Growers of green asparagus need a crew in the field every day of the season, because spears ripen one by one. They want a battery-driven field robot that follows a ridge without stopping, cuts only ripe spears and lays them in crates. An operator sets it up, changes crates and turns it at the headland. It works in sun, rain and sand, and the frame over the picking zone is hosed down after each shift and must not need repainting.

The maker builds produce-packing machines. It has no budget for tools that serve a single piece, and two fitters assemble everything.

| Item | Target or limit |
|---|---|
| Volume | 5 a year |
| Build cost | under €50,000 |
| Size for trailer and shed | 4.8 m long, 2.3 m wide, 2.4 m high |
| Mass, crates empty | 900 kg at most |
| Ground it may roll on | furrow floors, 650 to 1150 mm from the ridge's middle |
| Unevenness | one furrow up to 150 mm higher than the other within the machine's length |
| Going | 5% slope; rolling resistance 10% of weight |
| Speed along the row | up to 0.5 m/s |
| Where spears stand | within 180 mm of the ridge's middle |
| Cutting height | adjustable, 0 to 130 mm above the furrow |
| Spears | 12 to 20 mm thick, 20 to 60 g, up to 270 mm long (market standard); a woody one takes 60 N to cut |
| Picking rate | 2000 spears an hour |
| Crates | two of the grower's, 500 × 300 mm, up to 300 mm high, 12 kg of spears each |
| Running time | 3 h a charge |
| Air temperature | 5 to 35 °C |
| Safety | electrics to IEC 60204-1; emergency stop from both sides, the front and a distance |

# The design

## What the field asks

At the 900 kg limit and with 24 kg of spears, slope and soft soil hold the machine back with (0.10 + 0.05) × 924 × 9.81 = 1360 N. At 0.5 m/s that is only 680 W, so torque matters more than power.

2000 spears an hour is one every 1.8 s. The worst pick is at the edge of the tool's reach, 840 mm from where it unloads. Crossing there and back, swinging, plunging and gripping decide how many heads I need.

## Straddling the ridge

| Question | Chosen | Rejected, and why |
|---|---|---|
| Carrier | portal with a wheel at each corner | a narrow vehicle in one furrow has 500 mm of floor to stand on and must reach 900 mm sideways |
| Steering | two driven front wheels at different speeds, two rear casters | steered wheels need extra actuators |
| Uneven soil | rear axle rocks on a pin | a rigid frame lifts a wheel; a single rear wheel would run on the ridge |
| Heads | two in line, each covering the whole band | one head gives about 1280 spears an hour |
| Arm's path | arc and straight on one track, one servo | a vertical slide must lift the knives up to 555 mm, over the crate's grips, and leaves the spear upright; separate swing and lift need a second servo on each head |

The drive tyres reach from 747 to 1013 mm from the middle, and the trailing caster tyres from 710 to 810 mm. Batteries, cabinet and compressor sit at the front, where their weight gives the driven wheels grip.

The axle rocks 7.4° each way, onto rubber buffers. Across the 1520 mm caster track that is 1520 × sin 7.4° = 196 mm.

## Drives inside the legs

Each front wheel has a 500 W motor, 50:1 planetary gear and 3:1 chain. That gives 1.6 × 150 × 0.85 = 204 N m. I rate it at 200 N m, or 1380 N at the two tyres of 290 mm radius. The motor's 3000 rpm gives 0.6 m/s.

A motor at axle height would end 242 mm from the ridge's middle, 62 mm from the spears. I put it 873 mm up and run the chain down inside the leg, a 300 × 100 × 6 tube. At the peak of 400 N m the chain pulls 400 / 0.0986 = 4.1 kN, and when the brakes drop 600 / 0.0986 = 6.1 kN, against 22 kN breaking load for 10B-1. The motor slides in slots to tension it.

When the spring brakes drop, each tyre can pull 4 × 150 / 0.29 = 2.07 kN. This pitches the portal against the frame, so three ties of 4 mm wall join each leg strap to a front post.

## One track for swing and plunge

The arm comes down through 90° on a 127.5 mm radius, then plunges 150 mm. The straight is the arc's tangent, so the same rollers and belt serve both. Raised, the arm reaches back over its crate and lays the spear flat.

One cycle at full reach:

- crossing, 2 × 0.84 / 1.24 = 1.36 s
- swing, 2 × 90 / 600 = 0.30 s
- plunge, 2 × 0.15 / 0.83 = 0.36 s
- jaws, 0.2 s

With 0.6 s allowed for ramps it takes 2.82 s, and two heads pick 2550 an hour.

The swing servo gives 1.27 × 20 × 0.9 = 23 N m. An arm of about 3 kg, centred about 0.22 m from the arc's middle, needs up to 6.5 N m to hold; short peaks of up to 60 N m accelerate it. The cross motor pulls 1.26 × 7.5 × 0.82 / 0.032 = 240 N, which gives a 20 kg head 12 m/s².

A 100 N push at the plunged knives loads a cross roller along its axis with 100 × 875 / 76 / 2 = 576 N. The head's overhang brings this to about 750 N, or 1000 N at the 143 N that shears the arm's pins, against a rating of 2500 N.

## Catching and cutting on the move

The jaws open forward, so the machine's own travel brings the spear in. A 25 mm air cylinder pushes 295 N through two links. On a 20 mm spear each link pushes its jaw's tail with 154 N sideways and 147 N down, so each knife presses with (154 × 46 + 147 × 15) / 132 = 70 N. Rubber bands grip the spear in two tiers to keep it in line, with 220 N mm on a thin one and 430 on a thick one; the swing asks 90 and 240.

If the knives hit a stone, two brass pins shear at 690 N each and the tool folds back. That takes 2 × 690 × 31 / 300 = 143 N at the knives. The two 16 mm arm rods then see 143 × 497 / 2 / 377 = 94 MPa at their tapped tops, against a yield of 240 for 6061-T6; fatigue at the threads has yet to be worked out.

A depth camera hangs between the portal's beams and looks back at the bed. A spear tip is about 0.6 m from it and 1.06 m ahead of the front head's jaws, which is 2.1 s at full speed.

## Setting the cutting height

Each beam hangs on two Tr 20 × 2 spindles tied by a chain and turned by handwheel. It moves 65 mm up and 200 mm down, so the knives work from about 150 mm above the furrow to below its floor. The thread's 1.9° lead angle holds by friction. Height is set once per field, so the cost aim rules out motors here.

## Pieces for five machines a year

No piece needs its own mould or die. Bought rails, rollers, gearmotors and wheels carry the precision.

| Pieces | Material | Process | What it asks of the shape |
|---|---|---|---|
| Main frame, rear axle | stainless 304 tube | sawn, TIG welded | straight cuts and mitres; vents with screws |
| Portal | S235 tube and plate | sawn, bent, laser-cut, welded, powder coated | bolted to the frame with 2.7 mm float for weld scatter |
| Hangers, hoods | stainless 304 sheet | laser-cut, folded | one thickness, open flanges |
| Cabinet, operator box | DC01 sheet | laser-cut, folded, welded, coated | returns for door seals |
| Cross beams | 6063-T6 profile | sawn, tapped | slots take brackets and stops |
| Head cheeks | 6061-T6 plate | laser-cut, reamed in one shared jig | dowels and spigots align the four tracks |
| Swing carriages, jaw levers, fingers | 6061-T6 | milled | plain outlines, cross holes |
| Knives | stainless 420 | laser-cut, hardened, ground | flat, one bevel |
| Drive axles, hubs | C45 | turned, keyed | standard keys |

## Power, air and leads

Four 12 V, 65 Ah lead batteries hold 3.1 kWh nominal, and I count on 2.3 kWh over three hours. Lithium would save mass, but lead is cheaper and its 84 kg sits near the driven wheels.

The cabinet is sealed and has no fan. 210 W of losses over 3.2 m² of skin at 5 W/m²K warm it by 13 K.

Each head's leads hang from the spine with slack for the lift, then run through an energy chain behind the beam.

## Assembly and service

1. Weld and coat the portal, weld the frame, and bolt them together.
2. Pin on the rear axle; fit casters, drives and wheels.
3. Build tools and heads on the bench, run them onto their beams, and hang the beams.
4. Fit batteries, compressor, cabinet and operator box, then the shelf and crates.

A plugged 90 mm hole in each leg gives access to the chain. Eccentric studs take up roller play. Two fitters need a hoist for the portal and frame.

## Check against the brief

| Target | Verdict |
|---|---|
| Size | met without the front bumper: 4.31 × 2.04 × 2.16 m, over stop buttons and rain cover; 2.14 m wide with both casters swung outward; the bumper may add 0.49 m to the length, to be checked once the stopping distance is measured |
| Mass | to be weighed: estimate 700 kg, though adding up the pieces comes nearer 800; guards, gate, bumper, larger batteries and the other changes named below must share the last 100 |
| Furrow floors | met: 710 to 1013 mm, within 650 to 1150 |
| Unevenness | met: 196 mm, against 150 |
| Slope and soil | to be tested: the rated 1380 N barely covers 1360 N at 900 kg with full crates, and rests on an assumed efficiency of 85%; only the motors' short peak is left for steering, so stronger motors or a lower gear must come first; grip is to be tested too |
| Speed | wheels reach 0.6 m/s; catching to be tested: at 0.5 m/s a spear crosses the 55 mm between the band spools in 0.11 s, and the jaws need 0.10 s; if spears slip past, the jaws must shut faster |
| Spear band | met: 420 mm left, 220 mm right, which leaves 40 mm for steering error on the right |
| Following the ridge, ripe spears only | not shown: only the camera looks at the bed, and the software for both isn't in the model yet; it must be written and tried in the field |
| Cutting height | met: from below the furrow's floor to about 150 mm above it |
| Spear length | met: about 290 mm free over the knives, for 270 |
| Cutting force | missed on paper: 70 N before friction, but 0.7 × 70 = 49 N at the cylinder's rated push, against 60 N; it needs a wider cylinder, then a test |
| Rate | 2550 an hour calculated; to be tested |
| Crates | met: two, between welded stops; one 300 mm high ends 56 mm under the raised fingers at the lowest beam |
| Running time | missed if the worst going lasts all shift: at full speed the wheels alone then take 0.68 kW, or 0.68 / 0.85 = 0.80 kW with the losses of gear and chain, and 2.3 kWh gives 0.77 kW for three hours. At the estimated mean load 2.3 kWh / 0.7 kW = 3.3 h, to be tested. The batteries must grow before release, by how much has to be worked out from the current measured in such soil; more lead eats into the 100 kg still free, lithium into the budget |
| Washing, rain, heat | stainless frame met; sealing and the 13 K rise to be tested; the sun's heat on the cabinet has to be added to it; camera and compressor have no rating against water and sand and need housings |
| Safety | stops met: buttons right, front and two on the left, and a hand-held sender for the stop from a distance, as the radio receiver alone stops nothing. The two are bought as one set, the operator carries the sender, and the machine also stops when the signal fails; IEC 60204-1 to be tested |
| Cost | not costed, to be done before release; hand lifts, one servo per arm, lead batteries and no special tooling serve it |

The model still has the four 65 Ah batteries and still lacks the guards round the heads, the gate and the bumper.

These weak spots stay open:

- Keeping people from the knives and wheels is missed: there is no bumper, person sensor or guard round the heads, so a person in the way depends on the stops. Before release it must get fixed guards round the heads, and, wired to the safety relay, an interlocked gate at the crates and a pressure-sensitive bumper across the front, as deep as the stopping distance asks; guards and bumper must pass over the spears, whose tips stand up to 400 mm above the furrow. How far an arm reaches over, under and through the guards has to be worked out, with the handwheels, the crates' way out and the camera's view kept free.
- If one caster is blocked, the rated pull stresses the rear tubes of 5 mm wall to an estimated 180 MPa against a yield of 210. The peak pull of 2760 N would bend them, at 360 MPa, so they must get a larger section.
- A spear falls about 0.5 m into an empty crate at the middle beam setting and 0.65 m at the highest; bruising must be tested, and the crates padded if it shows.
- The two small tilted wheels ahead neither steer nor sense.

design.py (build123d, millimetres) builds the pieces and their assembly, and ends with product, the parts list, where each made piece names the folder of its shop programs. Its other words: bodies: what moves as one, the first standing still; joins: how the copies of a body hold; joints: a tree, each at 0 in the pose drawn; stops: copies that meet at the end of a range; loops: pins that close a linkage; couples: gears, screws, belts and cables; followers: pushed along until they touch; rolls: how it runs on the floor; cables: drawn only; order: each copy with the way it comes from, and how far; show: about six seconds of the product at work; along: threaded on before the wire is fixed; carries: the load of its use; yearly: how many are made in a year; spec: the ratings, loads, sizes and flows of such a product; drives: what moves each axis; tools: tool points with their payload. Part 1 of 7:

FILE: design.py
"""Green asparagus harvester: a battery-driven portal carrier with two cutting heads. X forward, Y to the left, Z up."""

import math
from collections import namedtuple
from contextlib import contextmanager

from build123d import *


Section = namedtuple("Section", "w h wall")  # h = 0: a round tube
Cut = namedtuple("Cut", "section length start end", defaults=(0, 0))  # a sawn length with its two mitres
Turned = namedtuple("Turned", "steps bore", defaults=(0,))  # (diameter, length) from z = 0 upward


def sin(angle):
    return math.sin(math.radians(angle))


def cos(angle):
    return math.cos(math.radians(angle))


def tan(angle):
    return math.tan(math.radians(angle))


def square(dx, dy, x=0, y=0):
    """The four corners of a hole pattern."""
    return [(x + i * dx / 2, y + j * dy / 2) for i in (-1, 1) for j in (-1, 1)]


def swung(points, angle):
    """Places (x, z), turned about Y."""
    return [(x * cos(angle) + z * sin(angle), z * cos(angle) - x * sin(angle)) for x, z in points]


def pitch_radius(teeth, pitch):
    return teeth * pitch / (2 * math.pi)


PITCH = {3: 0.5, 4: 0.7, 5: 0.8, 6: 1, 8: 1.25, 10: 1.5, 12: 1.75, 16: 2, 20: 2.5}  # ISO 261, coarse
CLEAR = {3: 3.4, 4: 4.5, 5: 5.5, 6: 6.6, 8: 9, 10: 11, 12: 13.5, 16: 17.5}  # ISO 273, medium
LEAD_IN, MOUTH, PLAY = 0.5, 0.3, 0.05  # chamfers on turned ends and bores; running clearance, taken off the shaft
SLEEVES, WELD_FIT = {8: 14, 12: 25, 20: 30}, 0.2  # outside of the sleeves that keep a bolt from crushing a tube, and their play in it
CLINCH = {4: (5.4, 7.9), 5: (6.4, 8.7)}  # self-clinching nuts: hole, body
BLIND_NUT_LONG, BLIND_NUT_THREAD = 11.2, 7.1  # their closed kind
RIVET_HOLE, STUD_FLANGE = 7, 1  # for an M5 rivet nut; under the thread of a weld stud
Clip = namedtuple("Clip", "d wide thick hole reach end")  # a P-clip; reach and end: from its eye to the screw and to the end of its legs
ARM_CLIP, DOOR_CLIP = Clip(12, 10, 1.2, 4.4, 14, 19), Clip(16, 12, 1.4, 5.3, 16, 22)
SIDES = (-1, 1)  # right, left

# Stainless frame
TUBE = 40
SQUARE, SLIM, MAST, WIDE, SPINE = Section(TUBE, TUBE, 2), Section(30, TUBE, 2), Section(60, TUBE, 3), Section(80, TUBE, 2), Section(100, 50, 2)
HEAVY, STRAP = Section(TUBE, TUBE, 4), Section(60, 60, 5)  # the front corners take the portal's pitch, 2.3 kN m a side when the brakes drop, at 100 MPa
STOUT = 5  # the walls that lead a caster's drag to the side trusses: the drives' rated 1380 N on one caster stress them to 180 MPa
REAR, FRONT, SIDE = 60, 2930, 800  # ends of the frame, middle of a side truss
MID_Z, TOP_Z, SPINE_TOP = 830, 1145, 1600
INNER, FRAME_TOP, FRAME_FOOT = SIDE - TUBE / 2, TOP_Z + TUBE / 2, MID_Z - TUBE / 2
BAY = TOP_Z - MID_Z - TUBE  # clear height between the rails
BRACE_ANGLE, SIDE_BRACES, REAR_BRACE_Y, KNEE = 45, ((1155, -1), (2255, 1)), 535, 210
FRONT_POST_FOOT, STRAP_FOOT, STRAP_BOLTS = 640, 530, (570, 740, 910)
STRAP_TIES, STRAP_BORE = (FRONT_POST_FOOT + TUBE / 2, MID_Z, TOP_Z), 17.5  # the bolts float 2.7 each way, for the two weldments' scatter
SIDE_RAIL = Cut(SQUARE, FRONT - REAR - 2 * TUBE)
REAR_POST = Cut(SQUARE, FRAME_TOP - FRAME_FOOT)
FRONT_POST = Cut(HEAVY, FRAME_TOP - FRONT_POST_FOOT)
REAR_RAIL = Cut(SQUARE, INNER - MAST.w / 2)
LOWER_REAR_RAIL = Cut(SQUARE._replace(wall=STOUT), REAR_RAIL.length)
REAR_MAST = Cut(MAST._replace(wall=STOUT), SPINE_TOP + 5 - FRAME_FOOT)
FRONT_MAST = Cut(MAST, SPINE_TOP + 5 - FRAME_TOP)
SPINE_BEAM = Cut(SPINE, SIDE_RAIL.length)
KNEE_BRACE = Cut(SQUARE, KNEE / sin(BRACE_ANGLE), BRACE_ANGLE, -BRACE_ANGLE)
TRUSS_BRACE = Cut(SQUARE, BAY / sin(BRACE_ANGLE), -BRACE_ANGLE, -BRACE_ANGLE)
HANGER_POST = Cut(WIDE, BAY)
LEG_STRAP = Cut(STRAP, FRAME_TOP - STRAP_FOOT)
POST_VENTS, HEAD_VENT_Z, SPINE_VENT_X = (880, 1015), 1580, 200  # closed tubes are vented for welding; a screw shuts each vent afterwards

# Crate shelf
SHELF_POSTS, SHELF_FOOT, SHELF_ARM, SHELF_BOLTS = (325, 1640), 205, (555, 45, 8), (15, 135)
SHELF_ARM_Z, SHELF_Y, CRATES_X = 212, -460, (502, 1290)  # each head passes just ahead of its crate, at any height of its beam; an arm is let down only left of y = -220
CRATE, CRATE_PLAY, CRATE_STOP = (500, 300, 270), 1, (30, 25, 4)
SHELF_POST = Cut(SQUARE, FRAME_TOP - SHELF_FOOT)
SHELF_RAIL = Cut(Section(35, 35, 3), 1480)

# Pendulum axle
CASTER_Y, AXLE_FOOT, TIE_Z, ROOF_ANGLE, STRUT_ANGLE = 760, 470, 980, 22, 32
PIVOT_Z, PIVOT_D, PIVOT_OUT, PIVOT_REAR, BUSH_D, BUSH_LONG, BUSH_FLANGE = 930, 20, 50, -150, 28, 24, 4
PIVOT_BLOCK_HIGH, PIVOT_GAP, PIVOT_PLATE, PIVOT_PLATE_TOP, GUSSET = 70, 6, (60, 155, 12), 50, (100, 135, 6)
TIE_TOP, AXLE_INNER = TIE_Z + SLIM.w / 2, CASTER_Y - TUBE / 2
RAFTER_CUT = SLIM.w / cos(ROOF_ANGLE)
AXLE_POST = Cut(HEAVY, round(TIE_TOP + RAFTER_CUT) + 1 - AXLE_FOOT)
AXLE_TIE = Cut(SLIM._replace(wall=HEAVY.wall), 2 * AXLE_INNER)
AXLE_RAFTER = Cut(SLIM, (AXLE_INNER - TUBE / 2) / cos(ROOF_ANGLE), ROOF_ANGLE, ROOF_ANGLE)
KING_POST = Cut(SQUARE, 326)
AXLE_STRUT = Cut(SQUARE._replace(wall=STOUT), (AXLE_INNER - WIDE.w / 2) / cos(STRUT_ANGLE), STRUT_ANGLE, STRUT_ANGLE)
PIVOT_BLOCK = Cut(WIDE._replace(wall=STOUT), PIVOT_BLOCK_HIGH)
PIVOT_PLAY = 1  # endwise, in the welded fork
PIVOT_LONG = REAR - PIVOT_REAR - 2 * BUSH_FLANGE - PIVOT_PLAY
PIVOT_ARM = Cut(Section(60, 60, STOUT), REAR - PIVOT_REAR)
PIVOT_ARM_TOP = PIVOT_Z - PIVOT_BLOCK_HIGH / 2 - PIVOT_GAP
PIVOT_GRIP = REAR + TUBE - PIVOT_REAR + PIVOT_PLATE[2]
ROCK, ROCK_BUFFER, ROCK_BUFFER_Y = 7.4, (50, 25), 670  # degrees each way, until the tie lands on a buffer with 1.8 kN
BUFFER_STUB = Cut(MAST, REAR + 30)

# Casters
CASTER_R, CASTER_W, CASTER_HUB, CASTER_BORE, TRAIL = 200, 100, 90, 20, 110
KINGPIN_X = -25  # so far behind its post, the tyre swings all round, 7 clear of the shelf at the least
FOOT_PLATE, SWIVEL_BOLTS, SWIVEL_HIGH, BRIDGE_BOLTS = (135, 105, 8), (105, 80), 24, 44
FORK_GAP, FORK_T, FORK_TOP, FORK_END = 112, 8, (-5, 70), 24
BRIDGE = (115, FORK_GAP, FORK_T)
BRIDGE_TOP = AXLE_FOOT - FOOT_PLATE[2] - SWIVEL_HIGH

# Green portal
WHEEL_X, WHEEL_R, WHEEL_Y, WHEEL_W, RIM_R = FRONT + 150, 290, 880, 265, 153
LEG_Y, LEG_FOOT, LEG_TOP, LID_T = 665, 170, 950, 3
LEG = Cut(Section(300, 100, 6), LEG_TOP - LEG_FOOT)
LEG_IN, LEG_OUT = LEG_Y - LEG.section.h / 2, LEG_Y + LEG.section.h / 2
FRONT_RAIL = Cut(SQUARE, 2 * LEG_Y - STRAP.w)
STRAP_TIE = Cut(HEAVY, INNER - LEG_Y - STRAP.w / 2)
PORTAL_X, PORTAL_TOP, PORTAL_KNEE = 110, 960, 390
PORTAL_BEAM = Cut(Section(100, 60, 3), 2 * LEG_IN)
GREEN_TUBE = Section(50, 50, 3)
PORTAL_BRACE = Cut(GREEN_TUBE, PORTAL_KNEE / sin(BRACE_ANGLE), BRACE_ANGLE, -BRACE_ANGLE)
BRACE_VENTS, LEG_VENT_Z = (100, 375), 440  # along a brace, from the leg
PAD, PAD_T, PAD_BORE, BEARING_BOLTS, MOTOR_BOLTS, MOTOR_Z = 130, 15, 50, 92, 100, 873  # 99.9 pitches of chain
MOTOR_SLIDE, MOTOR_PAD, MOTOR_FLANGE, MOTOR_NUT_PLATE = (-3, 10), (140, 146, 8), (136, 136, 10), (124, 124, 8)  # the motor slides up to tension the chain
MOTOR_FACE, SLIDE_MIDDLE, SLIDE_LONG = LEG_IN - MOTOR_PAD[2], MOTOR_Z + sum(MOTOR_SLIDE) / 2, MOTOR_SLIDE[1] - MOTOR_SLIDE[0]
JACK_LUG, JACK_Y, JACK_Z, INSPECTION_D = (40, 30, 10), MOTOR_FACE - MOTOR_FLANGE[2] / 2, 765, 90
NUT_STRIP = (390, 30, 12)  # inside the leg, for the frame's bolts
AXLE_D, AXLE_FROM, HUB_FROM, HUB_FACE, HUB_D, HUB_FLANGE, WHEEL_PCD, RIM_BORE = 35, 555, 774.5, 850, 70, 170, 140, 94
AXLE_TO, AXLE_KEY, AXLE_KEYS_Y = HUB_FACE + 5, (10, 8, 50, 5), (LEG_Y + 15, 815)  # DIN 6885 A: width, height, length, depth in the shaft
CHAIN_PITCH, SMALL_TEETH, LARGE_TEETH, MOTOR_SHAFT = 15.875, 13, 39, 25  # 10B-1
DECK_X, DECK_Y, DECK_TOP, DECK_T, DECK_LIP, DECK_POST_Y = (FRONT + 15, 3490), (-560, 600), 1270, 3, 40, 350
DECK_POST = Cut(GREEN_TUBE, DECK_TOP - DECK_T - PORTAL_TOP)
CABINET_BEARER, BEARER_FROM = Cut(Section(70, 70, 3), 450), -850
BATTERY_BEARER, BATTERY_BEARERS_X = Cut(GREEN_TUBE, 540), (3010, 3250)
PIPE, PIPE_BEND = Section(25, 0, 4), 75
BOW_X, BOW_Z, STAY_Z, STAY_RUN, STAY_ANGLE, STAY_END = 3720, 890, 930, 290, 15, 60
FEELER_Y, FEELER_TILT, FEELER_R, FEELER_W, FEELER_HUB = 290, 24, 130, 85, 75
FEELER_STEM, FEELER_COPE = Cut(PIPE, 470, FEELER_TILT), 8  # notched so deep to sit on the bow
CAMERA_PLATE, CAMERA_FOOT, CAMERA_ARM, CAMERA_KNEE = (120, 120, 5), 75, 80, (WHEEL_X - 48, 0, PORTAL_TOP)
CAMERA_TILT = 35  # it looks back under the lower front rail: the tip of a 270 spear is 615 away, where the field is 860 wide

# Deck equipment
BATTERY, BATTERY_BOX, BATTERY_AT = (350, 166, 174), (372, 740, 200), (3135, 415, DECK_TOP + GREEN_TUBE.h)
TRAY_T, TRAY_RIM, HOOD_T, BATTERY_SCREWS_Y, STRAP_W = 3, 45, 1.5, 351, 40
BATTERY_FUSE, BATTERY_FUSE_AT, CHARGER_AT = (40, 90, 18), (-95, 150), (100, 150)  # in the tray's end walls
COMPRESSOR_AT, COMPRESSOR_FEET = (3215, -190), (280, 200)
COVER, COVER_FOOT, COVER_SCREWS_Y = (480, 270, 360), 28, 100

# Hangers and lifts
BEAMS_X, BEAM_Z, BEAM, SLIDE_Y = (780, 1600), 1025, 90, 725
LIFT_SHIM = 2  # chosen at assembly, to suit the welded frame's width
BEAM_HALF = SLIDE_Y - LIFT_SHIM
HANGER_T, HANGER_TOP, HANGER_KNEE, HANGER_FOOT, HANGER_WIDE, HANGER_NARROW, HANGER_DEEP = 3, 1160, 800, 485, 120, 58, 55
PLUG_WELD, PLUG_WELDS = 11, [(-20, 765), (20, 765), (0, 640), (0, 510)]  # through the hanger onto its column
HANGER_EYE, HANGER_EYE_AT = 12, (1110, 22)  # in each flange: height, and from the hanger's back
COLUMN = Cut(Section(60, 30, 3), FRAME_TOP - HANGER_FOOT - 5)
COLUMN_FACE = INNER - HANGER_T - COLUMN.section.h
SPINDLE_Y, SPINDLE_D, SPINDLE_LEAD, SHAFT_D, SPINDLE_PLATE = 695, 20, 2, 15, (110, 200, 8)
BEARING_FLOAT = 4  # each way: the beam spaces the spindles, and their bearings are tightened where they come to stand
TENSIONER, TENSIONER_THROW, TENSIONER_AT = (48, 40, 14), 10, (37.3, -62)  # turned, it presses the chain in by 20 and takes up 3.4
OVAL_BOLTS, LIFT_CHAIN_Z, LIFT_CHAIN_W, HANDWHEEL_Z, LIFT_TEETH, LIFT_PITCH = 53, 1212, 10, 1215, 15, 9.525
END_PLATE, END_PLATE_FOOT, GUIDE, GUIDE_SCREWS, GUIDE_PLAY = (96, 280, 12), 820, (96, 33, 30), 39, 0.3
LIFT_DOWN, LIFT_UP = 200, FRAME_TOP - END_PLATE_FOOT - END_PLATE[1]
LIFT_STOP_Z, NUT_SCREWS, OVAL_HIGH, SPINDLE_ENDS, SPINDLE_KEY = END_PLATE_FOOT - LIFT_DOWN - 6.5, 19, 18.5, (815, 1249), (5, 5, 25, 3)
STOP_STRIP = (140, 24, 8)  # inside the column, for the stop screw

# Cross axes; x from the middle of the beam
SLOT_PITCH, SLOT_MOUTH, SLOT_WIDE, SLOT_LIP, SLOT_DEEP = 45, 10, 20, 5, 12  # 45 series profile, slot 10
BEAM_FOOT = BEAM_Z - BEAM / 2
RAIL_HALF, RAIL_W, RAIL_T, RAIL_SCREWS = 640, 76, 9, range(-600, 601, 150)  # 100 N at the plunged knives and the head's weight put 750 N along a roller's axis
RAIL_SPACER = Cut(Section(40, 15, 0), 2 * RAIL_HALF)
RAIL_TOP = BEAM_FOOT - RAIL_SPACER.section.h
CROSS, HEADS_Y = 500, (140, 60)  # travel to each side; where the heads stand
CROSS_WORK, CROSS_TRIP = 420, 440  # the heads work and unload within the first; at the second a limit switch drops the brake, which stops them in 55
CROSS_ROLLER, CROSS_ROLLERS_Y, CROSS_STUD = (54, 19, 21.6, 25, 14), 100, (12, 31)  # diameter, width, radius in the V, shoulder, seat; the stud's thread and length
ECCENTRIC = 0.7  # of the adjustable rollers' studs, drawn at mid setting
CARRIAGE_X, CARRIAGE_HALF, CARRIAGE_T, CARRIAGE_TOP, CARRIAGE_SCREWS = (-106, -20, 120, 205), 125, 12, 944, (90, 140, 190)
PULLEY_X, PULLEY_Y, PULLEY_TEETH, PULLEY_PITCH, BELT_Z, BELT_W, BELT_T = 125, 625, 20, 10, 969, 16, 2  # AT10
PULLEY_R = round(pitch_radius(PULLEY_TEETH, PULLEY_PITCH) - BELT_T / 2, 1)
BRACKET, BRACKET_SCREWS, WORM_BOLTS, WORM_SHAFT, IDLER_BORE, IDLER_W = Cut(Section(150, 80, 10), 160), 58, (88, 60), 14, 12, 21.8
BELT_BLOCK, BELT_SCREWS, BELT_BLOCK_SCREWS, BELT_PLATE_T = (18, 62, 44), (40, 26), 11, 8
CROSS_GROOVE, CROSS_GROOVES = (5, 2.6, 30), [PULLEY_PITCH * (k - 2.5) for k in range(6)]  # for the AT10 teeth: floor, depth, flank angle
BELT_BACK = PULLEY_X - PULLEY_R - BELT_T
BUFFER, BUFFER_BLOCK, HOME_AT = (25, 20), (70, 30, 55), (111, CROSS_TRIP + CARRIAGE_HALF + 6)
BUFFER_Y, BUFFER_Z = CROSS + CARRIAGE_HALF + BUFFER[1], CARRIAGE_TOP - CARRIAGE_T / 2
ENERGY_CHAIN, ENERGY_X, ENERGY_END, ENERGY_RUN = (50, 25, 63), -95, 75, CROSS + 20  # width, height, bend radius; where both ends lie; both straights together
TROUGH_T, TROUGH_WIDE, TROUGH_LIPS, TROUGH_Y, TROUGH_SCREWS = 2, 81, (33, 13), (-450, 210), (-340, -120, 100)
TROUGH_FLOOR = BEAM_FOOT + 2 + TROUGH_T
DRIVER_T, DRIVER_WIDE, DRIVER_X, DRIVER_TOP = 3, 60, (-80, -133, -66), TROUGH_FLOOR + 2 * ENERGY_CHAIN[2]
DRIVER_SCREWS = [(-96, CARRIAGE_HALF - DRIVER_WIDE / 2 + s * 20) for s in SIDES]
END_BRACKET, END_BRACKET_SCREWS = (ENERGY_CHAIN[0], 50, 3), [(ENERGY_X + s * 10, ENERGY_END + 14) for s in SIDES]

# Heads; x and z from the centre of the track's arc
ARC_X, HEAD_TOP, HEAD_IN, HEAD_T = 132, 170, 55, 10
ARC_Z = CARRIAGE_TOP - CARRIAGE_T - HEAD_TOP
HEAD_OUTLINE = [(-145, -225), (10, -225), (150, 75), (150, 140), (120, HEAD_TOP), (-110, HEAD_TOP), (-145, 135)]  # a key reaches the outer rollers past its rear edge
TRACK_R, TRACK_W, TRACK_T, TRACK_KEEL, TRACK_HIGH, TRACK_RUN_OUT = 127.5, 25, 4.5, 14, 10, 20
SWING, RAISED, PLUNGE = 90, 65, 150  # the arc, where the arms stand on it, the straight
TRACK_LONG, TRACK_ANGLES, TRACK_SCREWS = PLUNGE + 35, (12, 55, 98), (30, 155)
DOWEL, DOWEL_ANGLES, DOWELS_DOWN = (3, 16), (25, 80), (55, 130)
SWING_ROLLER, INNER_SPREAD, SWING_STUDS, SWING_ECCENTRIC_D = (25, 10, 10.5, 14, 8), 16, (10, 16), 10  # the shear pins let go with 1070 N on a roller
ROLLER_OFF = TRACK_W / 2 + SWING_ROLLER[2] + PLAY
ROLLER_IN = math.sqrt((TRACK_R - ROLLER_OFF) ** 2 - INNER_SPREAD**2)
ROLLER_OUT = ROLLER_IN + 2 * ROLLER_OFF  # the rollers fit the straight; spread as they are, they fit the arc too, and cross the joint with 0.11 more play at most
OUTER_SPREAD = round(math.sqrt((TRACK_R + ROLLER_OFF) ** 2 - ROLLER_OUT**2), 1)
ROLLER_LAG = math.degrees(math.atan(INNER_SPREAD / ROLLER_IN))  # how far round the arc the last inner roller is behind the carriage's middle
LOWERED, PLUNGED = -round(RAISED + ROLLER_LAG, 2), PLUNGE - INNER_SPREAD  # that roller's turn to the joint, and its way down the straight
SWING_PITCH, WHEEL_TEETH, SWING_IDLER_TEETH, IDLER_Z, WHEEL_FLAT = 8, 62, 22, -199.2, 65.5  # HTD 8M
SWING_BELT, SWING_IDLER_W, TOOTH_GAP = (20, 2.2), 25.8, (2.75, 3.6, 6, 1)  # width and back, under teeth 3.4 high; a gap's radius, depth, flank angle and tip radius
IDLER_SLOT, SWING_HUB, HUB_SCREWS, HUB_GRUB = (3, 7.5), [(56, 8), (30, 26)], 30, 24  # the idler slides 3 each way, to tension the belt
SWING_R, SWING_IDLER_R = (round(pitch_radius(n, SWING_PITCH) - 0.7, 1) for n in (WHEEL_TEETH, SWING_IDLER_TEETH))
IDLER_X = SWING_IDLER_R - SWING_R
SWING_CLAMP, CLAMP_FACE = (34, 40, 8), SWING_R - 0.9  # the belt crosses the wheel's flat as a chord, which keeps its teeth in step
SWING_GROOVE, SWING_GROOVES = (5.4, 3.5, 2.5, 0.5), [SWING_PITCH * (k - 1.5) for k in range(4)]  # for the 8M teeth: width, depth, radius, chamfer
SLED_OUT, SLED_IN, SLED_HALF, SLED_LONG, SLED_NOSE, SLED_SCREWS = 160, 95, 40, 58, 20, 13.5
SPACER_D, STOP_SPACER, CHEEK_SPACERS, SPIGOT = 20, (-102, -PLUNGE - SLED_LONG / 2 - 10), [(100, 20), (135, 90)], (14, 8)
CHEEK_FLANGE, FLANGE_SCREWS = (13, 6.5, 3), 16  # radius in the middle and at the ends, thickness
FLANGES_AT = [(IDLER_X, IDLER_Z), STOP_SPACER]
CHEEK_CLIP_AT = (-108, -125)  # its eye
SWING_STOP, STOP_BAR, STOP_BAR_SCREWS, STOP_BAR_AT = SWING + 4, (2 * HEAD_IN, 32, 16), 9, (-125, SLED_LONG / 2 + BUFFER[1])
ARM_ENTRY = SWING + TRACK_RUN_OUT + 18  # the arm is run on from beyond the arc's upper end, before the stop bar goes in
SERVO_BOLTS, SERVO_PILOT, SERVO_TILT, SWING_KEY, SWING_SHAFT_Y, SWING_KEYS_Y = 70, 40, -20, (5, 5, 32, 3), (-88, 140), (28, 105)
VALVE_AT, VALVE_SCREWS, SWING_HOME, SENSOR_BOX, SENSOR_BOX_AT = (-20, -110), 30, (INNER_SPREAD, 103), (30, 80, 20), (-72, 20)

# Arms and tools, as they hang straight down
ARM_X, ARM_Y, ARM_D, SHELF_Z, SHELF_T, SHELF_FRONT = -138, 25, 16, -266, 12, 21  # 290 are free over the knives, for a spear of 270
TOOL_HALF, ROD_GAP = ARM_Y + ARM_D / 2 + 0.1, 2  # the rods end so far over the shelf, which swings past them when the tool folds
TOOL_PLATE_T, TOOL_PLATE_SCREWS, FOLD_Z, SHEAR_Z, SHEAR_PIN = 3, (-6, 14), 42, 11, (2, 18)  # two brass pins shear at 690 N each, 143 N on the knives
JAW_T, JAW_BUSH_FLANGE, BACK_T, BACK_SCREWS = 15, 4.8, 10, 20
BACK_FACE = JAW_T / 2 + JAW_BUSH_FLANGE
NOSE_NUT, TOOL_CLIP_Z = (27, 8), -45  # across flats and thickness, ISO 6432; the eye of the clip behind the tool
STROKE, NOSE_D, NOSE_LONG, ROD_D, ROD_PITCH, ROD_END, PORTS_Z = 15, 22, 22, 10, 1.25, 50, (8.5, 70.5)  # ISO 6432, bore 25
CROSSHEAD, CROSSHEAD_PINS, CROSSHEAD_FOOT, CROSSHEAD_DROP = (30, 30), 9, 7, 57
LINK, LINK_W, LINK_T, PIN_D, CLIP_T = 28, 11, 2, 5, 0.7
JAW_Y, JAW_TAIL, JAW_LEG, JAW_FOOT, JAW_PIN, JAW_BUSH = 14, (20, 44), 120, (-11, 15), 8, 12
JAW_SCREW, JAW_DOWELS, JAW_DOWEL, JAW_DOWEL_DEEP = 2, (-6, 10), (4, 24), 10.5  # the dowels hold finger and knife within 0.6 at the tip, where the blades cross by 4
TOGGLE_SHUT = JAW_TAIL[1] + math.sqrt(LINK**2 - (JAW_Y + JAW_TAIL[0] - CROSSHEAD_PINS) ** 2)
JAW_DROP = round(CROSSHEAD_DROP + STROKE + TOGGLE_SHUT, 1)  # the pivots under the top of the shelf
FINGER_T, FINGER_LONG, FINGER_IN, FINGER_BAR = 10, 84, -11.5, 1
SPOOLS_X, SPOOL_Y, SPOOL_D, SPOOL_FLANGE, SPOOL_SEAT, TIERS = (22, 77), -6, 10, (13, 14), 17, 2  # two bands a jaw, one over the other
SPOOL_HIGH, BAND = SPOOL_SEAT + SPOOL_FLANGE[1], (16, 1.6)  # a band's width and thickness when stretched; shut, the bands stand 2.8 apart
KNIFE_T, KNIFE_EDGE, KNIFE_BEVEL, KNIFE_SCREW, SHIM_T = 1.5, ((14, -20), (FINGER_LONG, -16)), 15, (60, 8), 2

# Enclosures; x along the door, y from the door's face inward, z up
SKIN, DOOR_DEEP, DOOR_GAP, RETURN, HINGE_SCREWS = 2, 20, 2, 22, 11
CABINET, CABINET_AT = (1000, 300, 1000), (FRONT + 5, -867, PORTAL_TOP + 75)
CABINET_BASE = (CABINET[0], CABINET[1] - DOOR_DEEP - DOOR_GAP, 5)  # it lies under the walls all round
CABINET_BOLTS = [(x, y) for x in (90, CABINET[0] - 90) for y in (60, 160, 260)]
DOUBLER = (130, 270, 5)  # leads the bolts' pull, 800 N at rest, into the walls
CABINET_HINGES, MULLION, DOOR_STRIP = (150, 850), (44, 22), (12, 960, 1.5)
MONITOR, MONITOR_AT, HANDLE_AT, SWITCH_AT = (370, 300), (765, 755), (540, 500), (75, 760)
RAIN_HIGH, RAIN_SCREWS = 122, (100, 500, 900)
ROOF_GLANDS = [(50 + 60 * (k // 2), 70 + 45 * (k % 2)) for k in range(6)]
FLOOR_GLANDS = [(x, 245) for x in (*range(310, 450, 45), *range(555, 830, 45))]
STOP_GLAND = (CABINET[0] / 2, FLOOR_GLANDS[0][1])
PANEL, PANELS_X, PANEL_Z, PANEL_SCREWS, PANEL_OFF = (430, 900, 5), (257, 743), 500, (380, 850), 15
EARTH_STUDS = {"frame": (CABINET[0] / 2, CABINET[1] - SKIN, 120), "rear door": (60, SKIN, 120), "front door": (CABINET[0] - 60, SKIN, 120)}
PORTAL_EARTHS, FRAME_EARTH = [(WHEEL_X - x, -LEG_OUT, 900) for x in (90, 125)], (FRONT, -SIDE, 900)
EARTH_BAR, EARTH_BAR_AT, EARTH_WAYS, EARTH_PITCH, EARTH_SCREWS, PANEL_LUG_AT = (160, 12, 14), (20, -395), 12, 10, 144, (140, -410)  # on the power panel
FRONT_STOP_AT, STOP_STATION = (150, 300), (68, 68, 53)  # the stop button in the cabinet's front wall; the box of the two on the left side
STOP_STATIONS_AT = {"leg": (WHEEL_X + 100, LEG_OUT, 880), "post": (BEAMS_X[1], SIDE + TUBE / 2, 1000)}
TERMINAL_BOX, TERMINAL_FEET, TERMINAL_AT = (160, 140, 70), 6, (WHEEL_X - PORTAL_X - PORTAL_BEAM.section.h / 2, -515, 927)
TERMINAL_GLANDS, TERMINAL_GLANDS_Z = (-50, -25, 40), 45  # in its left wall
BOARD, BOARD_HOLES, BOARD_HOLE, BOARD_AT, BOARD_OFF = (120, 80, 1.6), (110, 70), 3.2, (100, -290), 10
BOARD_SUPPLY, BOARD_INPUTS, BOARD_OUTPUTS = (-42, 30), (38, 30), [(20 * k - 40, -30) for k in range(5)]  # two brakes, two jaw valves, dump valve
BOX, BOX_AT, BOX_PLATE = (260, 245, 450), (55, -995, 1270), (130, 110, 6)
BOX_PLATE_AT, BOX_BOLTS = (68, 180), square(60, 80, 90, 180)
BOX_HINGES, BOX_LOCKS, BOX_GLANDS = (70, 380), [(36, 70), (36, 385)], [(25, 110), (175, 200)]
CLIPS_Z, WALL_CLIP_Y, DOOR_CLIP_X, DOOR_LOOP_Z = 185, 70, 224, 55  # the door's leads hang in a loop between two clips beside the hinge
DISPLAY, DISPLAY_AT, BUTTON_HOLE = (152, 146), (146, 345), 22.5  # IEC 60947-5-1 panel holes
TOP_ROW = [(72 + 44 * k, 232) for k in range(4)]
BUTTONS = [(118 + 38 * i, 135 - 45 * j) for j in range(3) for i in range(3)]
HOOD_OFF, HOOD_FOOT, HOOD_HIGH, HOOD_EAVE, HOOD_ANGLE, HOOD_SPACERS = 52, 380, 562, 4, 45, [(50, 415), (210, 415)]
RADIO, RADIO_AT, JUNCTION, JUNCTION_X, EAR = (90, 150, 55), (110, 185), (100, 110, 70), 2815, 8
TERMINAL_STUDS = [(s * (TERMINAL_BOX[0] / 2 + EAR), 0) for s in SIDES]
CONSOLE_POST = Cut(SQUARE, BOX_AT[2] - BOX_PLATE[2] - FRAME_FOOT)
LOCK_D, LOCK_LONG, TONGUE, KNUCKLE = 19, DOOR_DEEP + DOOR_GAP + SKIN, (30, 16, 5), 4.5
TONGUE_RAMP, TONGUE_TIP, TONGUE_CORNER = 20, 1, (-28.9, 6.9)  # across the leading corner: it draws the door in by 4
SEAL_W, SEAL_INSET = 10, 7  # the seal lies in the door and presses on the flat of the returns
GLAND_HOLE, GLAND_ROOM, BATTERY_GLANDS, DECK_HOLE = 20.2, 38, [(100, 165), (140, 165)], 60  # for M20 glands
SPINE_TIES, RAIL_TIES, TIE_W, TIE_T = (1560, 1810, 1840, 1870), (560, 1000, 1320, 1900, 2150, 2400), 7.6, 1.5
WALL_TIES, STOP_LEAD_TIES = ((-745, 1780), (-816, 1390)), (1900, 2200, 2500, 2800)  # round the three leads down the cabinet's wall; on the left lower rail

# The cabinet's units: width, height, depth, panel, places on it
UNITS = {
    "Inverter": ("sine inverter 48 V to 230 V, 3000 W", 6500, (180, 330, 110), 0, [(-95, 220)]),
    "Traction controller": ("brushless motor controller 48 V 40 A with brake output and safe torque off", 900, (100, 150, 55), 0, [(-140, -110), (-10, -110)]),
    "Converter": ("DC converter 48 V to 24 V 20 A", 1400, (85, 125, 125), 0, [(130, -110)]),
    "Contactor": ("DC contactor 48 V 150 A, coil 24 V", 600, (65, 80, 75), 0, [(130, 290)]),
    "Precharge": ("precharge unit 48 V: relay with coil 24 V, resistor 10 ohm 100 W and voltage monitor", 350, (40, 100, 60), 0, [(188, 290)]),
    "Branch fuses": ("fuse terminals 24 V, eight ways with fuses of 2 to 6 A", 180, (50, 90, 70), 0, [(180, 100)]),
    "Main fuse": ("fuse holder with fuse 125 A 80 V", 250, (40, 110, 45), 0, [(60, 290)]),
    "DC breakers": ("DC circuit breakers 80 V, two of 40 A and one of 16 A", 700, (110, 90, 70), 0, [(-110, -300)]),
    "Mains breaker": ("residual current breaker 230 V 30 mA with overload trip 16 A", 220, (36, 90, 70), 0, [(55, 100)]),
    "Safety relay": ("two-channel safety relay 24 V with manual reset", 220, (25, 100, 115), 0, [(130, 100)]),
    "Servo drive": ("servo drive 230 V 400 W with safe torque off", 1100, (55, 160, 150), 1, [(-160, 280), (-85, 280)]),
    "Frequency inverter": ("frequency inverter 230 V 0.55 kW with encoder input, brake output and safe torque off", 1200, (72, 160, 140), 1, [(20, 280), (115, 280)]),
    "PLC": ("PLC 24 V with fieldbus, 32 inputs and outputs", 900, (260, 100, 90), 1, [(-40, 20)]),
    "Computer": ("fanless vision computer 24 V 90 W with USB 3.0", 3200, (210, 190, 80), 1, [(-85, -250)]),
}

STAINLESS, FREE_STAINLESS, STEEL, SHEET_STEEL, ALUMINIUM = "stainless steel 304", "stainless steel 303", "mild steel S235", "steel DC01", "aluminium 6061-T6"
SHEET_ALUMINIUM = "aluminium 5052-H32"
GREEN, GREY, BEIGE, BLACK = "#1d8573 paint", "#cdd3d8 paint", "#c4c1b4 paint", "black plastic"
RIGHT, LEFT, AHEAD, BEHIND, UP, DOWN = (0, -1, 0), (0, 1, 0), (1, 0, 0), (-1, 0, 0), (0, 0, 1), (0, 0, -1)
CUT = Mode.SUBTRACT
PIECES = {}


def made(name, material, finish=None, **more):
    """Enters a piece that the shop makes."""
    PIECES[name] = {"folder": name.lower().replace(" ", "_"), "material": material, "finish": finish or material, **more}
    return lambda function: function


def bought(name, sold_as, material, finish, grams=None, **more):
    """Enters a piece that is bought."""
    PIECES[name] = {"bought": sold_as, "material": material, "finish": finish, **({"grams": grams} if grams else {}), **more}
    return lambda function: function


def thread(d, start, way, length, male=False, pitch=None):
    return {"male": male, "d": d, "pitch": pitch or PITCH[d], "from": list(start), "to": [a + b * length for a, b in zip(start, way)]}


# ---- Features


def at_z(points, z):
    return [(x, y, z) for x, y in points]


def block(x, y, z, mode=Mode.ADD):
    """A box between three pairs of limits; a single number is a size about zero."""
    spans = [s if isinstance(s, tuple) else (-s / 2, s / 2) for s in (x, y, z)]
    with Locations(tuple((a + b) / 2 for a, b in spans)):
        Box(*(abs(b - a) for a, b in spans), mode=mode)


def boss(d, points, way, length, mode=Mode.ADD):
    """Cylinders from each of the points along a direction."""
    with Locations(*[Plane(origin=p, z_dir=way).location for p in points]):
        Cylinder(d / 2, length, align=(Align.CENTER, Align.CENTER, Align.MIN), mode=mode)


def holes(d, points, way, depth):
    boss(d, points, way, depth, CUT)


def slots(d, long, points, depth):
    """Slots along Y, up from z = 0; long: between the centres of their ends."""
    with BuildSketch() as sketch:
        with Locations(*points):
            SlotCenterToCenter(long, d, rotation=90)
    extrude(sketch.sketch, depth, mode=CUT)


def blind_holes(d, core, points, way, depth, further):
    """Blind holes, tapped or reamed to d after a drill that went further."""
    holes(d, points, way, depth)
    holes(core, points, way, depth + further)
    with Locations(*[Plane(origin=Vector(p) + Vector(way) * (depth + further), z_dir=way).location for p in points]):
        Cone(core / 2, 0, core / 2 / tan(59), align=(Align.CENTER, Align.CENTER, Align.MIN), mode=CUT)


def blind_threads(d, points, way, depth):
    blind_holes(d, round(d - PITCH[d] + 0.01, 1), points, way, depth, 3 * PITCH[d])


def shape(points, radius=0, plane=Plane.XY):
    """A sketch of straight sides with round corners; a third number is that corner's own radius."""
    if sum(a[0] * b[1] - b[0] * a[1] for a, b in zip(points, points[1:] + points[:1])) < 0:
        points = points[::-1]
    with BuildSketch(plane) as sketch:
        Polygon(*[p[:2] for p in points], align=None)
        for x, y, r in [(*p, radius)[:3] for p in points]:
            if r:
                fillet(sketch.vertices().sort_by_distance((x, y, 0))[0], r)
    return sketch.sketch


def plate(size, radius=0, centre=(0, 0)):
    a, b, d, c = square(*size[:2], *centre)
    extrude(shape([a, d, c, b], radius), size[2])


def spin(profile, mode=Mode.ADD):
    """A profile of (radius, z), revolved about Z."""
    revolve(shape(profile, plane=Plane.XZ), Axis.Z, mode=mode)


def hexagon(across, z, high, mode=Mode.ADD):
    with BuildSketch(Plane.XY.offset(z)) as sketch:
        RegularPolygon(across / 2, 6, major_radius=False)
    extrude(sketch.sketch, high, mode=mode)


def fold(line, thickness, length, plane=Plane.XY):
    """Sheet folded along a middle line, with an inside radius of one thickness."""
    with BuildSketch(plane) as sketch:
        with BuildLine():
            FilletPolyline(*line, radius=1.5 * thickness)
        trace(line_width=thickness)
    extrude(sketch.sketch, length, dir=plane.z_dir)


def flange(a, b, high, thickness):
    """A flange folded up from the edge a to b of a sheet on z = 0, which lies to the left of that edge."""
    run = Vector(*b) - Vector(*a)
    plane = Plane(origin=Vector(*b), x_dir=run.normalized().cross(Vector(UP)), z_dir=-run.normalized())
    fold([(-1, thickness / 2), (1.5 * thickness, thickness / 2), (1.5 * thickness, high)], thickness, run.length, plane)


def pan(wide, long, highs, thickness):
    """A sheet with its four edges folded up."""
    a, b, d, c = square(wide - 4 * thickness, long - 4 * thickness)
    extrude(shape([a, d, c, b]), thickness)
    for (p, q), high in zip(((a, d), (d, c), (c, b), (b, a)), highs):
        flange(p, q, high, thickness)


def tube(cut):
    """A length of tube along X, w along Y, mitred about Z."""
    (w, h, wall), over = cut.section, cut.section.w
    with BuildSketch(Plane.YZ.offset(-over)) as sketch:
        if h:
            RectangleRounded(w, h, 1.5 * wall)
            RectangleRounded(w - 2 * wall, h - 2 * wall, 0.5 * wall, mode=CUT)
        else:
            Circle(w / 2)
            Circle(w / 2 - wall, mode=CUT)
    extrude(sketch.sketch, cut.length + 2 * over)
    split(bisect_by=Plane(origin=(0, 0, 0), z_dir=(1, -tan(cut.start), 0)), keep=Keep.TOP)
    split(bisect_by=Plane(origin=(cut.length, 0, 0), z_dir=(1, -tan(cut.end), 0)), keep=Keep.BOTTOM)


def angle_bar(cut):
    """A length of angle along X, its corner on the axis."""
    w, h, wall = cut.section
    extrude(shape([(0, 0), (w, 0), (w, wall), (wall, wall), (wall, h), (0, h)], plane=Plane.YZ), cut.length)


def two_circles(r1, r2, distance, plane=Plane.XY):
    """Two circles on the X axis and what lies between their tangents."""
    s = (r1 - r2) / distance
    c = math.sqrt(1 - s * s)
    a, b = (r1 * s, r1 * c), (distance + r2 * s, r2 * c)
    with BuildSketch(plane) as sketch:
        with BuildLine():
            Line(a, b)
            ThreePointArc(b, (distance + r2, 0), (b[0], -b[1]))
            Line((b[0], -b[1]), (a[0], -a[1]))
            ThreePointArc((a[0], -a[1]), (-r1, 0), a)
        make_face()
    return sketch.sketch


def loop(r1, r2, distance, thickness, width):
    """A belt round two wheels."""
    extrude(two_circles(r1 + thickness, r2 + thickness, distance), width / 2, both=True)
    extrude(two_circles(r1, r2, distance), width / 2, both=True, mode=CUT)


def toothed(radius, teeth, gap_at, gap_r, width):
    """A wheel about z = 0 with round tooth gaps."""
    with BuildSketch() as sketch:
        Circle(radius)
        with PolarLocations(gap_at, teeth):
            Circle(gap_r, mode=CUT)
    extrude(sketch.sketch, width / 2, both=True)


def keyed_bore(d, key, z):
    """A bore with its keyway toward +X."""
    holes(d, [(0, 0, z[0])], UP, z[1] - z[0])
    block((0, d / 2 + key[1] - key[3] + 0.3), key[0], z, CUT)


def key_seats(d, key, places):
    with BuildSketch(Plane.YZ.offset(d / 2 - key[3])) as sketch:
        with Locations(*[(0, z) for z in places]):
            SlotOverall(key[2], key[0], rotation=90)
    extrude(sketch.sketch, key[1], mode=CUT)


def stepped(steps, bore=0):
    """A turned piece from its (diameter, length) steps, with its ends and the mouths of its bore chamfered."""
    points, z = [], 0
    for d, length in steps:
        points += [(d / 2, z), (d / 2, z + length)]
        z += length
    first, last, r = points[0][0], points[-1][0], bore / 2
    inside = [(r + MOUTH, z), (r, z - MOUTH), (r, MOUTH), (r + MOUTH, 0)] if bore else [(0, z), (0, 0)]
    spin([(first - LEAD_IN, 0), (first, LEAD_IN), *points[1:-1], (last, z - LEAD_IN), (last - LEAD_IN, z), *inside])

# ---- Sawn tubes


@made("Side rail", STAINLESS)
def make_side_rail():
    with BuildPart() as piece:
        tube(SIDE_RAIL)
    return piece.part


@made("Rear post", STAINLESS)
def make_rear_post():
    with BuildPart() as piece:
        tube(REAR_POST)
    return piece.part


@made("Console post", STAINLESS)
def make_console_post():
    with BuildPart() as piece:
        tube(CONSOLE_POST)
    return piece.part


@made("Front post", STAINLESS)
def make_front_post():
    with BuildPart() as piece:
        tube(FRONT_POST)
    return piece.part


@made("Rear rail", STAINLESS)
def make_rear_rail():
    with BuildPart() as piece:
        tube(REAR_RAIL)
    return piece.part


@made("Lower rear rail", STAINLESS)
def make_lower_rear_rail():
    with BuildPart() as piece:
        tube(LOWER_REAR_RAIL)
    return piece.part


@made("Front rail", STAINLESS)
def make_front_rail():
    with BuildPart() as piece:
        tube(FRONT_RAIL)
    return piece.part


@made("Rear mast", STAINLESS)
def make_rear_mast():
    with BuildPart() as piece:
        tube(REAR_MAST)
        holes(SLEEVES[PIVOT_D] + WELD_FIT, [(PIVOT_Z - FRAME_FOOT, 0, TUBE / 2)], DOWN, TUBE)
        holes(5, [(HEAD_VENT_Z - FRAME_FOOT, 0, -TUBE / 2)], UP, STOUT)
    return piece.part


@made("Front mast", STAINLESS)
def make_front_mast():
    with BuildPart() as piece:
        tube(FRONT_MAST)
    return piece.part


@made("Spine", STAINLESS)
def make_spine():
    with BuildPart() as piece:
        tube(SPINE_BEAM)
        holes(RIVET_HOLE, [(JUNCTION_X - REAR - TUBE + s * (JUNCTION[1] / 2 + EAR), 0, SPINE.h / 2) for s in SIDES], DOWN, SPINE.wall)
        holes(RIVET_HOLE, [(SPINE_VENT_X - REAR - TUBE, HEAD_VENT_Z - SPINE_TOP + SPINE.w / 2, SPINE.h / 2)], DOWN, SPINE.wall)
    return piece.part


@made("Knee brace", STAINLESS)
def make_knee_brace():
    with BuildPart() as piece:
        tube(KNEE_BRACE)
    return piece.part


@made("Truss brace", STAINLESS)
def make_truss_brace():
    with BuildPart() as piece:
        tube(TRUSS_BRACE)
    return piece.part


@made("Hanger post", STAINLESS)
def make_hanger_post():
    with BuildPart() as piece:
        tube(HANGER_POST)
        holes(RIVET_HOLE, [(z - MID_Z - TUBE / 2, WIDE.w / 2, 0) for z in POST_VENTS], RIGHT, WIDE.wall)
    return piece.part


@made("Leg strap", STAINLESS)
def make_leg_strap():
    with BuildPart() as piece:
        tube(LEG_STRAP)
        holes(SLEEVES[12] + WELD_FIT, [(z - STRAP_FOOT, 0, STRAP.h / 2) for z in STRAP_BOLTS], DOWN, STRAP.h)
    return piece.part


@made("Strap tie", STAINLESS)
def make_strap_tie():
    with BuildPart() as piece:
        tube(STRAP_TIE)
    return piece.part


@made("Buffer stub", STAINLESS)
def make_buffer_stub():
    with BuildPart() as piece:
        tube(BUFFER_STUB)
        holes(CLEAR[10], [(REAR, 0, MAST.h / 2)], DOWN, MAST.wall)
    return piece.part


@made("Lift column", STAINLESS)
def make_lift_column():
    with BuildPart() as piece:
        tube(COLUMN)
        holes(CLEAR[8], [(LIFT_STOP_Z - FRAME_TOP + COLUMN.length, 0, COLUMN.section.h / 2)], DOWN, COLUMN.section.wall)
    return piece.part


@made("Shelf post", STAINLESS)
def make_shelf_post():
    with BuildPart() as piece:
        tube(SHELF_POST)
        holes(SLEEVES[8] + WELD_FIT, [(SHELF_ARM_Z - SHELF_FOOT + z, 0, TUBE / 2) for z in SHELF_BOLTS], DOWN, TUBE)
        holes(RIVET_HOLE, [(TOP_Z - SHELF_FOOT, TUBE / 2, 0)], RIGHT, SQUARE.wall)
    return piece.part


@made("Pivot arm", STAINLESS)
def make_pivot_arm():
    with BuildPart() as piece:
        tube(PIVOT_ARM)
    return piece.part


@made("Axle post", STAINLESS)
def make_axle_post():
    with BuildPart() as piece:
        tube(AXLE_POST)
    return piece.part


@made("Axle tie", STAINLESS)
def make_axle_tie():
    with BuildPart() as piece:
        tube(AXLE_TIE)
    return piece.part


@made("Axle rafter", STAINLESS)
def make_axle_rafter():
    with BuildPart() as piece:
        tube(AXLE_RAFTER)
    return piece.part


@made("King post", STAINLESS)
def make_king_post():
    with BuildPart() as piece:
        tube(KING_POST)
    return piece.part


@made("Axle strut", STAINLESS)
def make_axle_strut():
    with BuildPart() as piece:
        tube(AXLE_STRUT)
    return piece.part


@made("Pivot block", STAINLESS)
def make_pivot_block():
    with BuildPart() as piece:
        tube(PIVOT_BLOCK)
        holes(PIVOT_OUT + WELD_FIT, [(PIVOT_BLOCK_HIGH / 2, 0, TUBE / 2)], DOWN, TUBE)
    return piece.part


@made("Portal beam", STEEL, GREEN)
def make_portal_beam():
    with BuildPart() as piece:
        tube(PORTAL_BEAM)
    return piece.part


def portal_brace(side):
    tube(PORTAL_BRACE)
    holes(RIVET_HOLE, [(u, 0, side * GREEN_TUBE.h / 2) for u in BRACE_VENTS], (0, 0, -side), GREEN_TUBE.wall)


@made("Right portal brace", STEEL, GREEN)
def make_right_portal_brace():
    with BuildPart() as piece:
        portal_brace(-1)
    return piece.part


@made("Left portal brace", STEEL, GREEN)
def make_left_portal_brace():
    with BuildPart() as piece:
        portal_brace(1)
    return piece.part


@made("Deck post", STEEL, GREEN)
def make_deck_post():
    with BuildPart() as piece:
        tube(DECK_POST)
    return piece.part


@made("Cabinet bearer", STEEL, GREEN)
def make_cabinet_bearer():
    with BuildPart() as piece:
        tube(CABINET_BEARER)
    return piece.part


@made("Battery bearer", STEEL, GREEN)
def make_battery_bearer():
    with BuildPart() as piece:
        tube(BATTERY_BEARER)
    return piece.part


COPE_WAY = Vector(sin(FEELER_TILT), cos(FEELER_TILT), 0)
COPE_FROM = Vector(cos(FEELER_TILT), -sin(FEELER_TILT), 0) * (FEELER_COPE - PIPE.w / 2) - COPE_WAY * PIPE.w


@made("Feeler stem", STEEL, GREEN)
def make_feeler_stem():
    with BuildPart() as piece:
        tube(FEELER_STEM)
        holes(PIPE.w, [COPE_FROM], COPE_WAY, 2 * PIPE.w)
    return piece.part


def leg(side):
    tube(LEG)
    w, h, wall = LEG.section
    holes(PAD_BORE, [(WHEEL_R - LEG_FOOT, 0, h / 2)], DOWN, h)
    holes(PAD_BORE, [(SLIDE_MIDDLE - LEG_FOOT, 0, h / 2)], DOWN, wall)
    holes(CLEAR[8] + SLIDE_LONG, at_z(square(MOTOR_BOLTS, MOTOR_BOLTS, SLIDE_MIDDLE - LEG_FOOT), h / 2), DOWN, wall)
    holes(INSPECTION_D, [(SLIDE_MIDDLE - LEG_FOOT, 0, -h / 2)], UP, wall)  # to fit the small sprocket, and to feel and oil the chain
    holes(CLEAR[12], [(z - LEG_FOOT, side * w / 2, 0) for z in STRAP_BOLTS], (0, -side, 0), wall)
    holes(5, [(LEG_VENT_Z - LEG_FOOT, side * w / 2, 0)], (0, -side, 0), wall)
    blind_threads(3, [(0, 0, s * (h - wall) / 2) for s in SIDES], AHEAD, 8)


@made("Right leg", STEEL, GREEN)
def make_right_leg():
    with BuildPart() as piece:
        leg(-1)
    return piece.part


@made("Left leg", STEEL, GREEN)
def make_left_leg():
    with BuildPart() as piece:
        leg(1)
    return piece.part


@made("Shelf rail", STAINLESS)
def make_shelf_rail():
    with BuildPart() as piece:
        angle_bar(SHELF_RAIL)
    return piece.part


@made("Rail spacer", ALUMINIUM)
def make_rail_spacer():
    wide, thick, _ = RAIL_SPACER.section
    with BuildPart() as piece:
        block((0, RAIL_SPACER.length), wide, thick)
        holes(CLEAR[8], [(RAIL_HALF + y, 0, thick / 2) for y in RAIL_SCREWS], DOWN, thick)
    return piece.part


def belt_bracket(side):
    angle_bar(BRACKET)
    holes(CLEAR[8], [(BRACKET.length / 2 + s * BRACKET_SCREWS, 0, (BEAM + SLOT_PITCH) / 2) for s in SIDES], LEFT, BRACKET.section.wall)
    holes(12, [(BRACKET.length / 2 + side * (PULLEY_Y - HOME_AT[1]), HOME_AT[0] - BEAM / 2, 0)], UP, BRACKET.section.wall)  # M12 x 1, for the limit switch
    return BRACKET.length / 2, PULLEY_X - BEAM / 2

@made("Motor bracket", ALUMINIUM)
def make_motor_bracket():
    with BuildPart() as piece:
        x, y = belt_bracket(-1)
        holes(WORM_SHAFT + 6, [(x, y, 0)], UP, BRACKET.section.wall)
        holes(CLEAR[6], at_z(square(*WORM_BOLTS[::-1], x, y), 0), UP, BRACKET.section.wall)
    return piece.part


@made("Idler bracket", ALUMINIUM, threads=[thread(10, (BRACKET.length / 2, PULLEY_X - BEAM / 2, 0), UP, BRACKET.section.wall)])
def make_idler_bracket():
    with BuildPart() as piece:
        x, y = belt_bracket(1)
        holes(10, [(x, y, 0)], UP, BRACKET.section.wall)
    return piece.part


def beam_section():
    """Outline and hollow of the 90 x 90 profile, with two T-slots in each face."""
    half, side, hollow = BEAM / 2, [], []
    for c in (-SLOT_PITCH / 2, SLOT_PITCH / 2):
        slot = [(SLOT_MOUTH / 2, 0), (SLOT_MOUTH / 2, SLOT_LIP), (SLOT_WIDE / 2, SLOT_LIP), (SLOT_WIDE / 2, SLOT_DEEP - 3), (SLOT_WIDE / 2 - 3, SLOT_DEEP)]
        side += [(c - u, depth - half) for u, depth in slot] + [(c + u, depth - half) for u, depth in slot[::-1]]
    side, arm = [(2 - half, -half), *side, (half - 2, -half)], [(-8, -17), (-8, 9 - half), (8, 9 - half), (8, -17)]
    outline = []
    for _ in range(4):
        outline, hollow = outline + side, hollow + arm
        side, arm = [(-v, u) for u, v in side], [(-v, u) for u, v in arm]
    return outline, hollow


@made("Cross beam", "aluminium 6063-T6", "aluminium")
def make_cross_beam():
    outline, hollow = beam_section()
    with BuildPart() as piece:
        extrude(shape(outline, plane=Plane.XZ), BEAM_HALF, both=True)
        extrude(shape(hollow, plane=Plane.XZ), BEAM_HALF, both=True, mode=CUT)
        holes(8, [(0, y, -BEAM / 2) for y in RAIL_SCREWS], UP, BEAM / 4)
        for s in SIDES:
            holes(SPINDLE_D + 2, [(0, s * SPINDLE_Y, BEAM / 2)], DOWN, BEAM)
            holes(5, [(0, s * SPINDLE_Y + k * NUT_SCREWS, BEAM / 2) for k in SIDES], DOWN, BEAM / 4)
            blind_threads(8, [(x, s * BEAM_HALF, z) for x, z in square(SLOT_PITCH, SLOT_PITCH)], (0, -s, 0), 16)
    return piece.part


# ---- Bent tubes

BOW_RUN = BOW_X - WHEEL_X - LEG.section.w / 2
STAY_RISE = CABINET_AT[2] - CABINET_BASE[2] - PIPE.w / 2 - STAY_Z
BOW_PATH = [(0, -LEG_Y, 0), (BOW_RUN, -LEG_Y, 0), (BOW_RUN, LEG_Y, 0), (0, LEG_Y, 0)]
STAY_PATH = [(0, 0, 0), (STAY_RUN, 0, 0), (STAY_RUN + STAY_RISE / tan(STAY_ANGLE), STAY_RISE, 0), (STAY_RUN + STAY_RISE / tan(STAY_ANGLE) + STAY_END, STAY_RISE, 0)]


def bent_pipe(path):
    with BuildLine() as line:
        FilletPolyline(*path, radius=PIPE_BEND)
    with BuildSketch(Plane(origin=path[0], z_dir=AHEAD)) as ring:
        Circle(PIPE.w / 2)
        Circle(PIPE.w / 2 - PIPE.wall, mode=CUT)
    sweep(ring.sketch, line.wire())


@made("Feeler bow", STEEL, GREEN)
def make_feeler_bow():
    with BuildPart() as piece:
        bent_pipe(BOW_PATH)
    return piece.part


@made("Cabinet stay", STEEL, GREEN)
def make_cabinet_stay():
    with BuildPart() as piece:
        bent_pipe(STAY_PATH)
    return piece.part


# ---- Laser-cut plates


def flat(size, radius, *patterns, centre=(0, 0)):
    """A rectangular plate with patterns of (diameter, places)."""
    plate(size, radius, centre)
    for d, points in patterns:
        holes(d, at_z(points, 0), UP, size[2])


@made("Pivot plate", STAINLESS)
def make_pivot_plate():
    with BuildPart() as piece:
        flat(PIVOT_PLATE, 5, (PIVOT_D + 0.2, [(0, 0)]), centre=(0, PIVOT_PLATE_TOP - PIVOT_PLATE[1] / 2))
    return piece.part


@made("Pivot gusset", STAINLESS)
def make_pivot_gusset():
    long, high, thick = GUSSET
    with BuildPart() as piece:
        extrude(shape([(0, 0), (0, high), (-10, high), (-long, 10), (-long, 0)]), thick)
    return piece.part


@made("Foot plate", STAINLESS)
def make_foot_plate():
    with BuildPart() as piece:
        flat(FOOT_PLATE, 10, (CLEAR[8], square(*SWIVEL_BOLTS)), (8, [(-KINGPIN_X, 0)]))  # the small hole drains the post
    return piece.part


@made("Fork bridge", STEEL, GREEN)
def make_fork_bridge():
    with BuildPart() as piece:
        flat(BRIDGE, 0, (CLEAR[8], square(BRIDGE_BOLTS, BRIDGE_BOLTS)), centre=(FORK_TOP[1] - BRIDGE[0] / 2, 0))
    return piece.part


@made("Fork leg", STEEL, GREEN)
def make_fork_leg():
    high = BRIDGE_TOP - CASTER_R
    down = Vector(-TRAIL - sum(FORK_TOP) / 2, -high).normalized() * FORK_END
    with BuildPart() as piece:
        eye = [(down.X + s * down.Y, down.Y - s * down.X, FORK_END - 4) for s in SIDES]
        extrude(shape([(TRAIL + FORK_TOP[1], high, 4), (TRAIL + FORK_TOP[0], high, 4), *eye[::-1]]), FORK_T)
        holes(CASTER_BORE + 0.3, [(0, 0, 0)], UP, FORK_T)
    return piece.part


@made("Shelf arm", STAINLESS)
def make_shelf_arm():
    (long, high, thick), half, top = SHELF_ARM, TUBE / 2, sum(SHELF_BOLTS)
    with BuildPart() as piece:
        extrude(shape([(-half, 0), (long - half, 0), (long - half, high), (half, high, 25), (half, top), (-half, top)], 3), thick)
        holes(CLEAR[8], [(0, z, 0) for z in SHELF_BOLTS], UP, thick)
    return piece.part


@made("Crate stop", STAINLESS)
def make_crate_stop():
    with BuildPart() as piece:
        plate(CRATE_STOP, 4)
    return piece.part


@made("Spindle plate", STAINLESS)
def make_spindle_plate():
    with BuildPart() as piece:
        flat(SPINDLE_PLATE, 6, (SPINDLE_D + 2 + 2 * BEARING_FLOAT, [(0, 0)]), (8, [TENSIONER_AT]), centre=(0, SIDE + 12 - SPINDLE_Y - SPINDLE_PLATE[1] / 2))
        slots(7, 2 * BEARING_FLOAT, [(s * OVAL_BOLTS / 2, 0) for s in SIDES], SPINDLE_PLATE[2])
    return piece.part


GUIDES_Z = (END_PLATE_FOOT, END_PLATE_FOOT + END_PLATE[1] - GUIDE[2])


@made("Lift slide", ALUMINIUM)
def make_lift_slide():
    with BuildPart() as piece:
        guides = [(s * GUIDE_SCREWS, z + GUIDE[2] / 2 - BEAM_Z) for s in SIDES for z in GUIDES_Z]
        flat(END_PLATE, 2, (CLEAR[8], square(SLOT_PITCH, SLOT_PITCH)), (CLEAR[6], guides), centre=(0, END_PLATE_FOOT + END_PLATE[1] / 2 - BEAM_Z))
    return piece.part


@made("Lift shim", STAINLESS)
def make_lift_shim():
    with BuildPart() as piece:
        flat((BEAM, BEAM, LIFT_SHIM), 3, (CLEAR[8], square(SLOT_PITCH, SLOT_PITCH)))
    return piece.part


@made("Stop strip", STAINLESS)
def make_stop_strip():
    with BuildPart() as piece:
        flat(STOP_STRIP, 2, (8, [(0, 0)]), centre=(FRAME_TOP - COLUMN.length + STOP_STRIP[0] / 2 + 3 - LIFT_STOP_Z, 0))
    return piece.part


@made("Nut strip", STEEL, GREEN)
def make_nut_strip():
    with BuildPart() as piece:
        flat(NUT_STRIP, 3, (12, [(z - STRAP_BOLTS[1], 0) for z in STRAP_BOLTS]))
    return piece.part


@made("Bearing pad", STEEL, GREEN)
def make_bearing_pad():
    with BuildPart() as piece:
        flat((PAD, PAD, PAD_T), 10, (PAD_BORE, [(0, 0)]), (12, square(BEARING_BOLTS, BEARING_BOLTS)))
    return piece.part
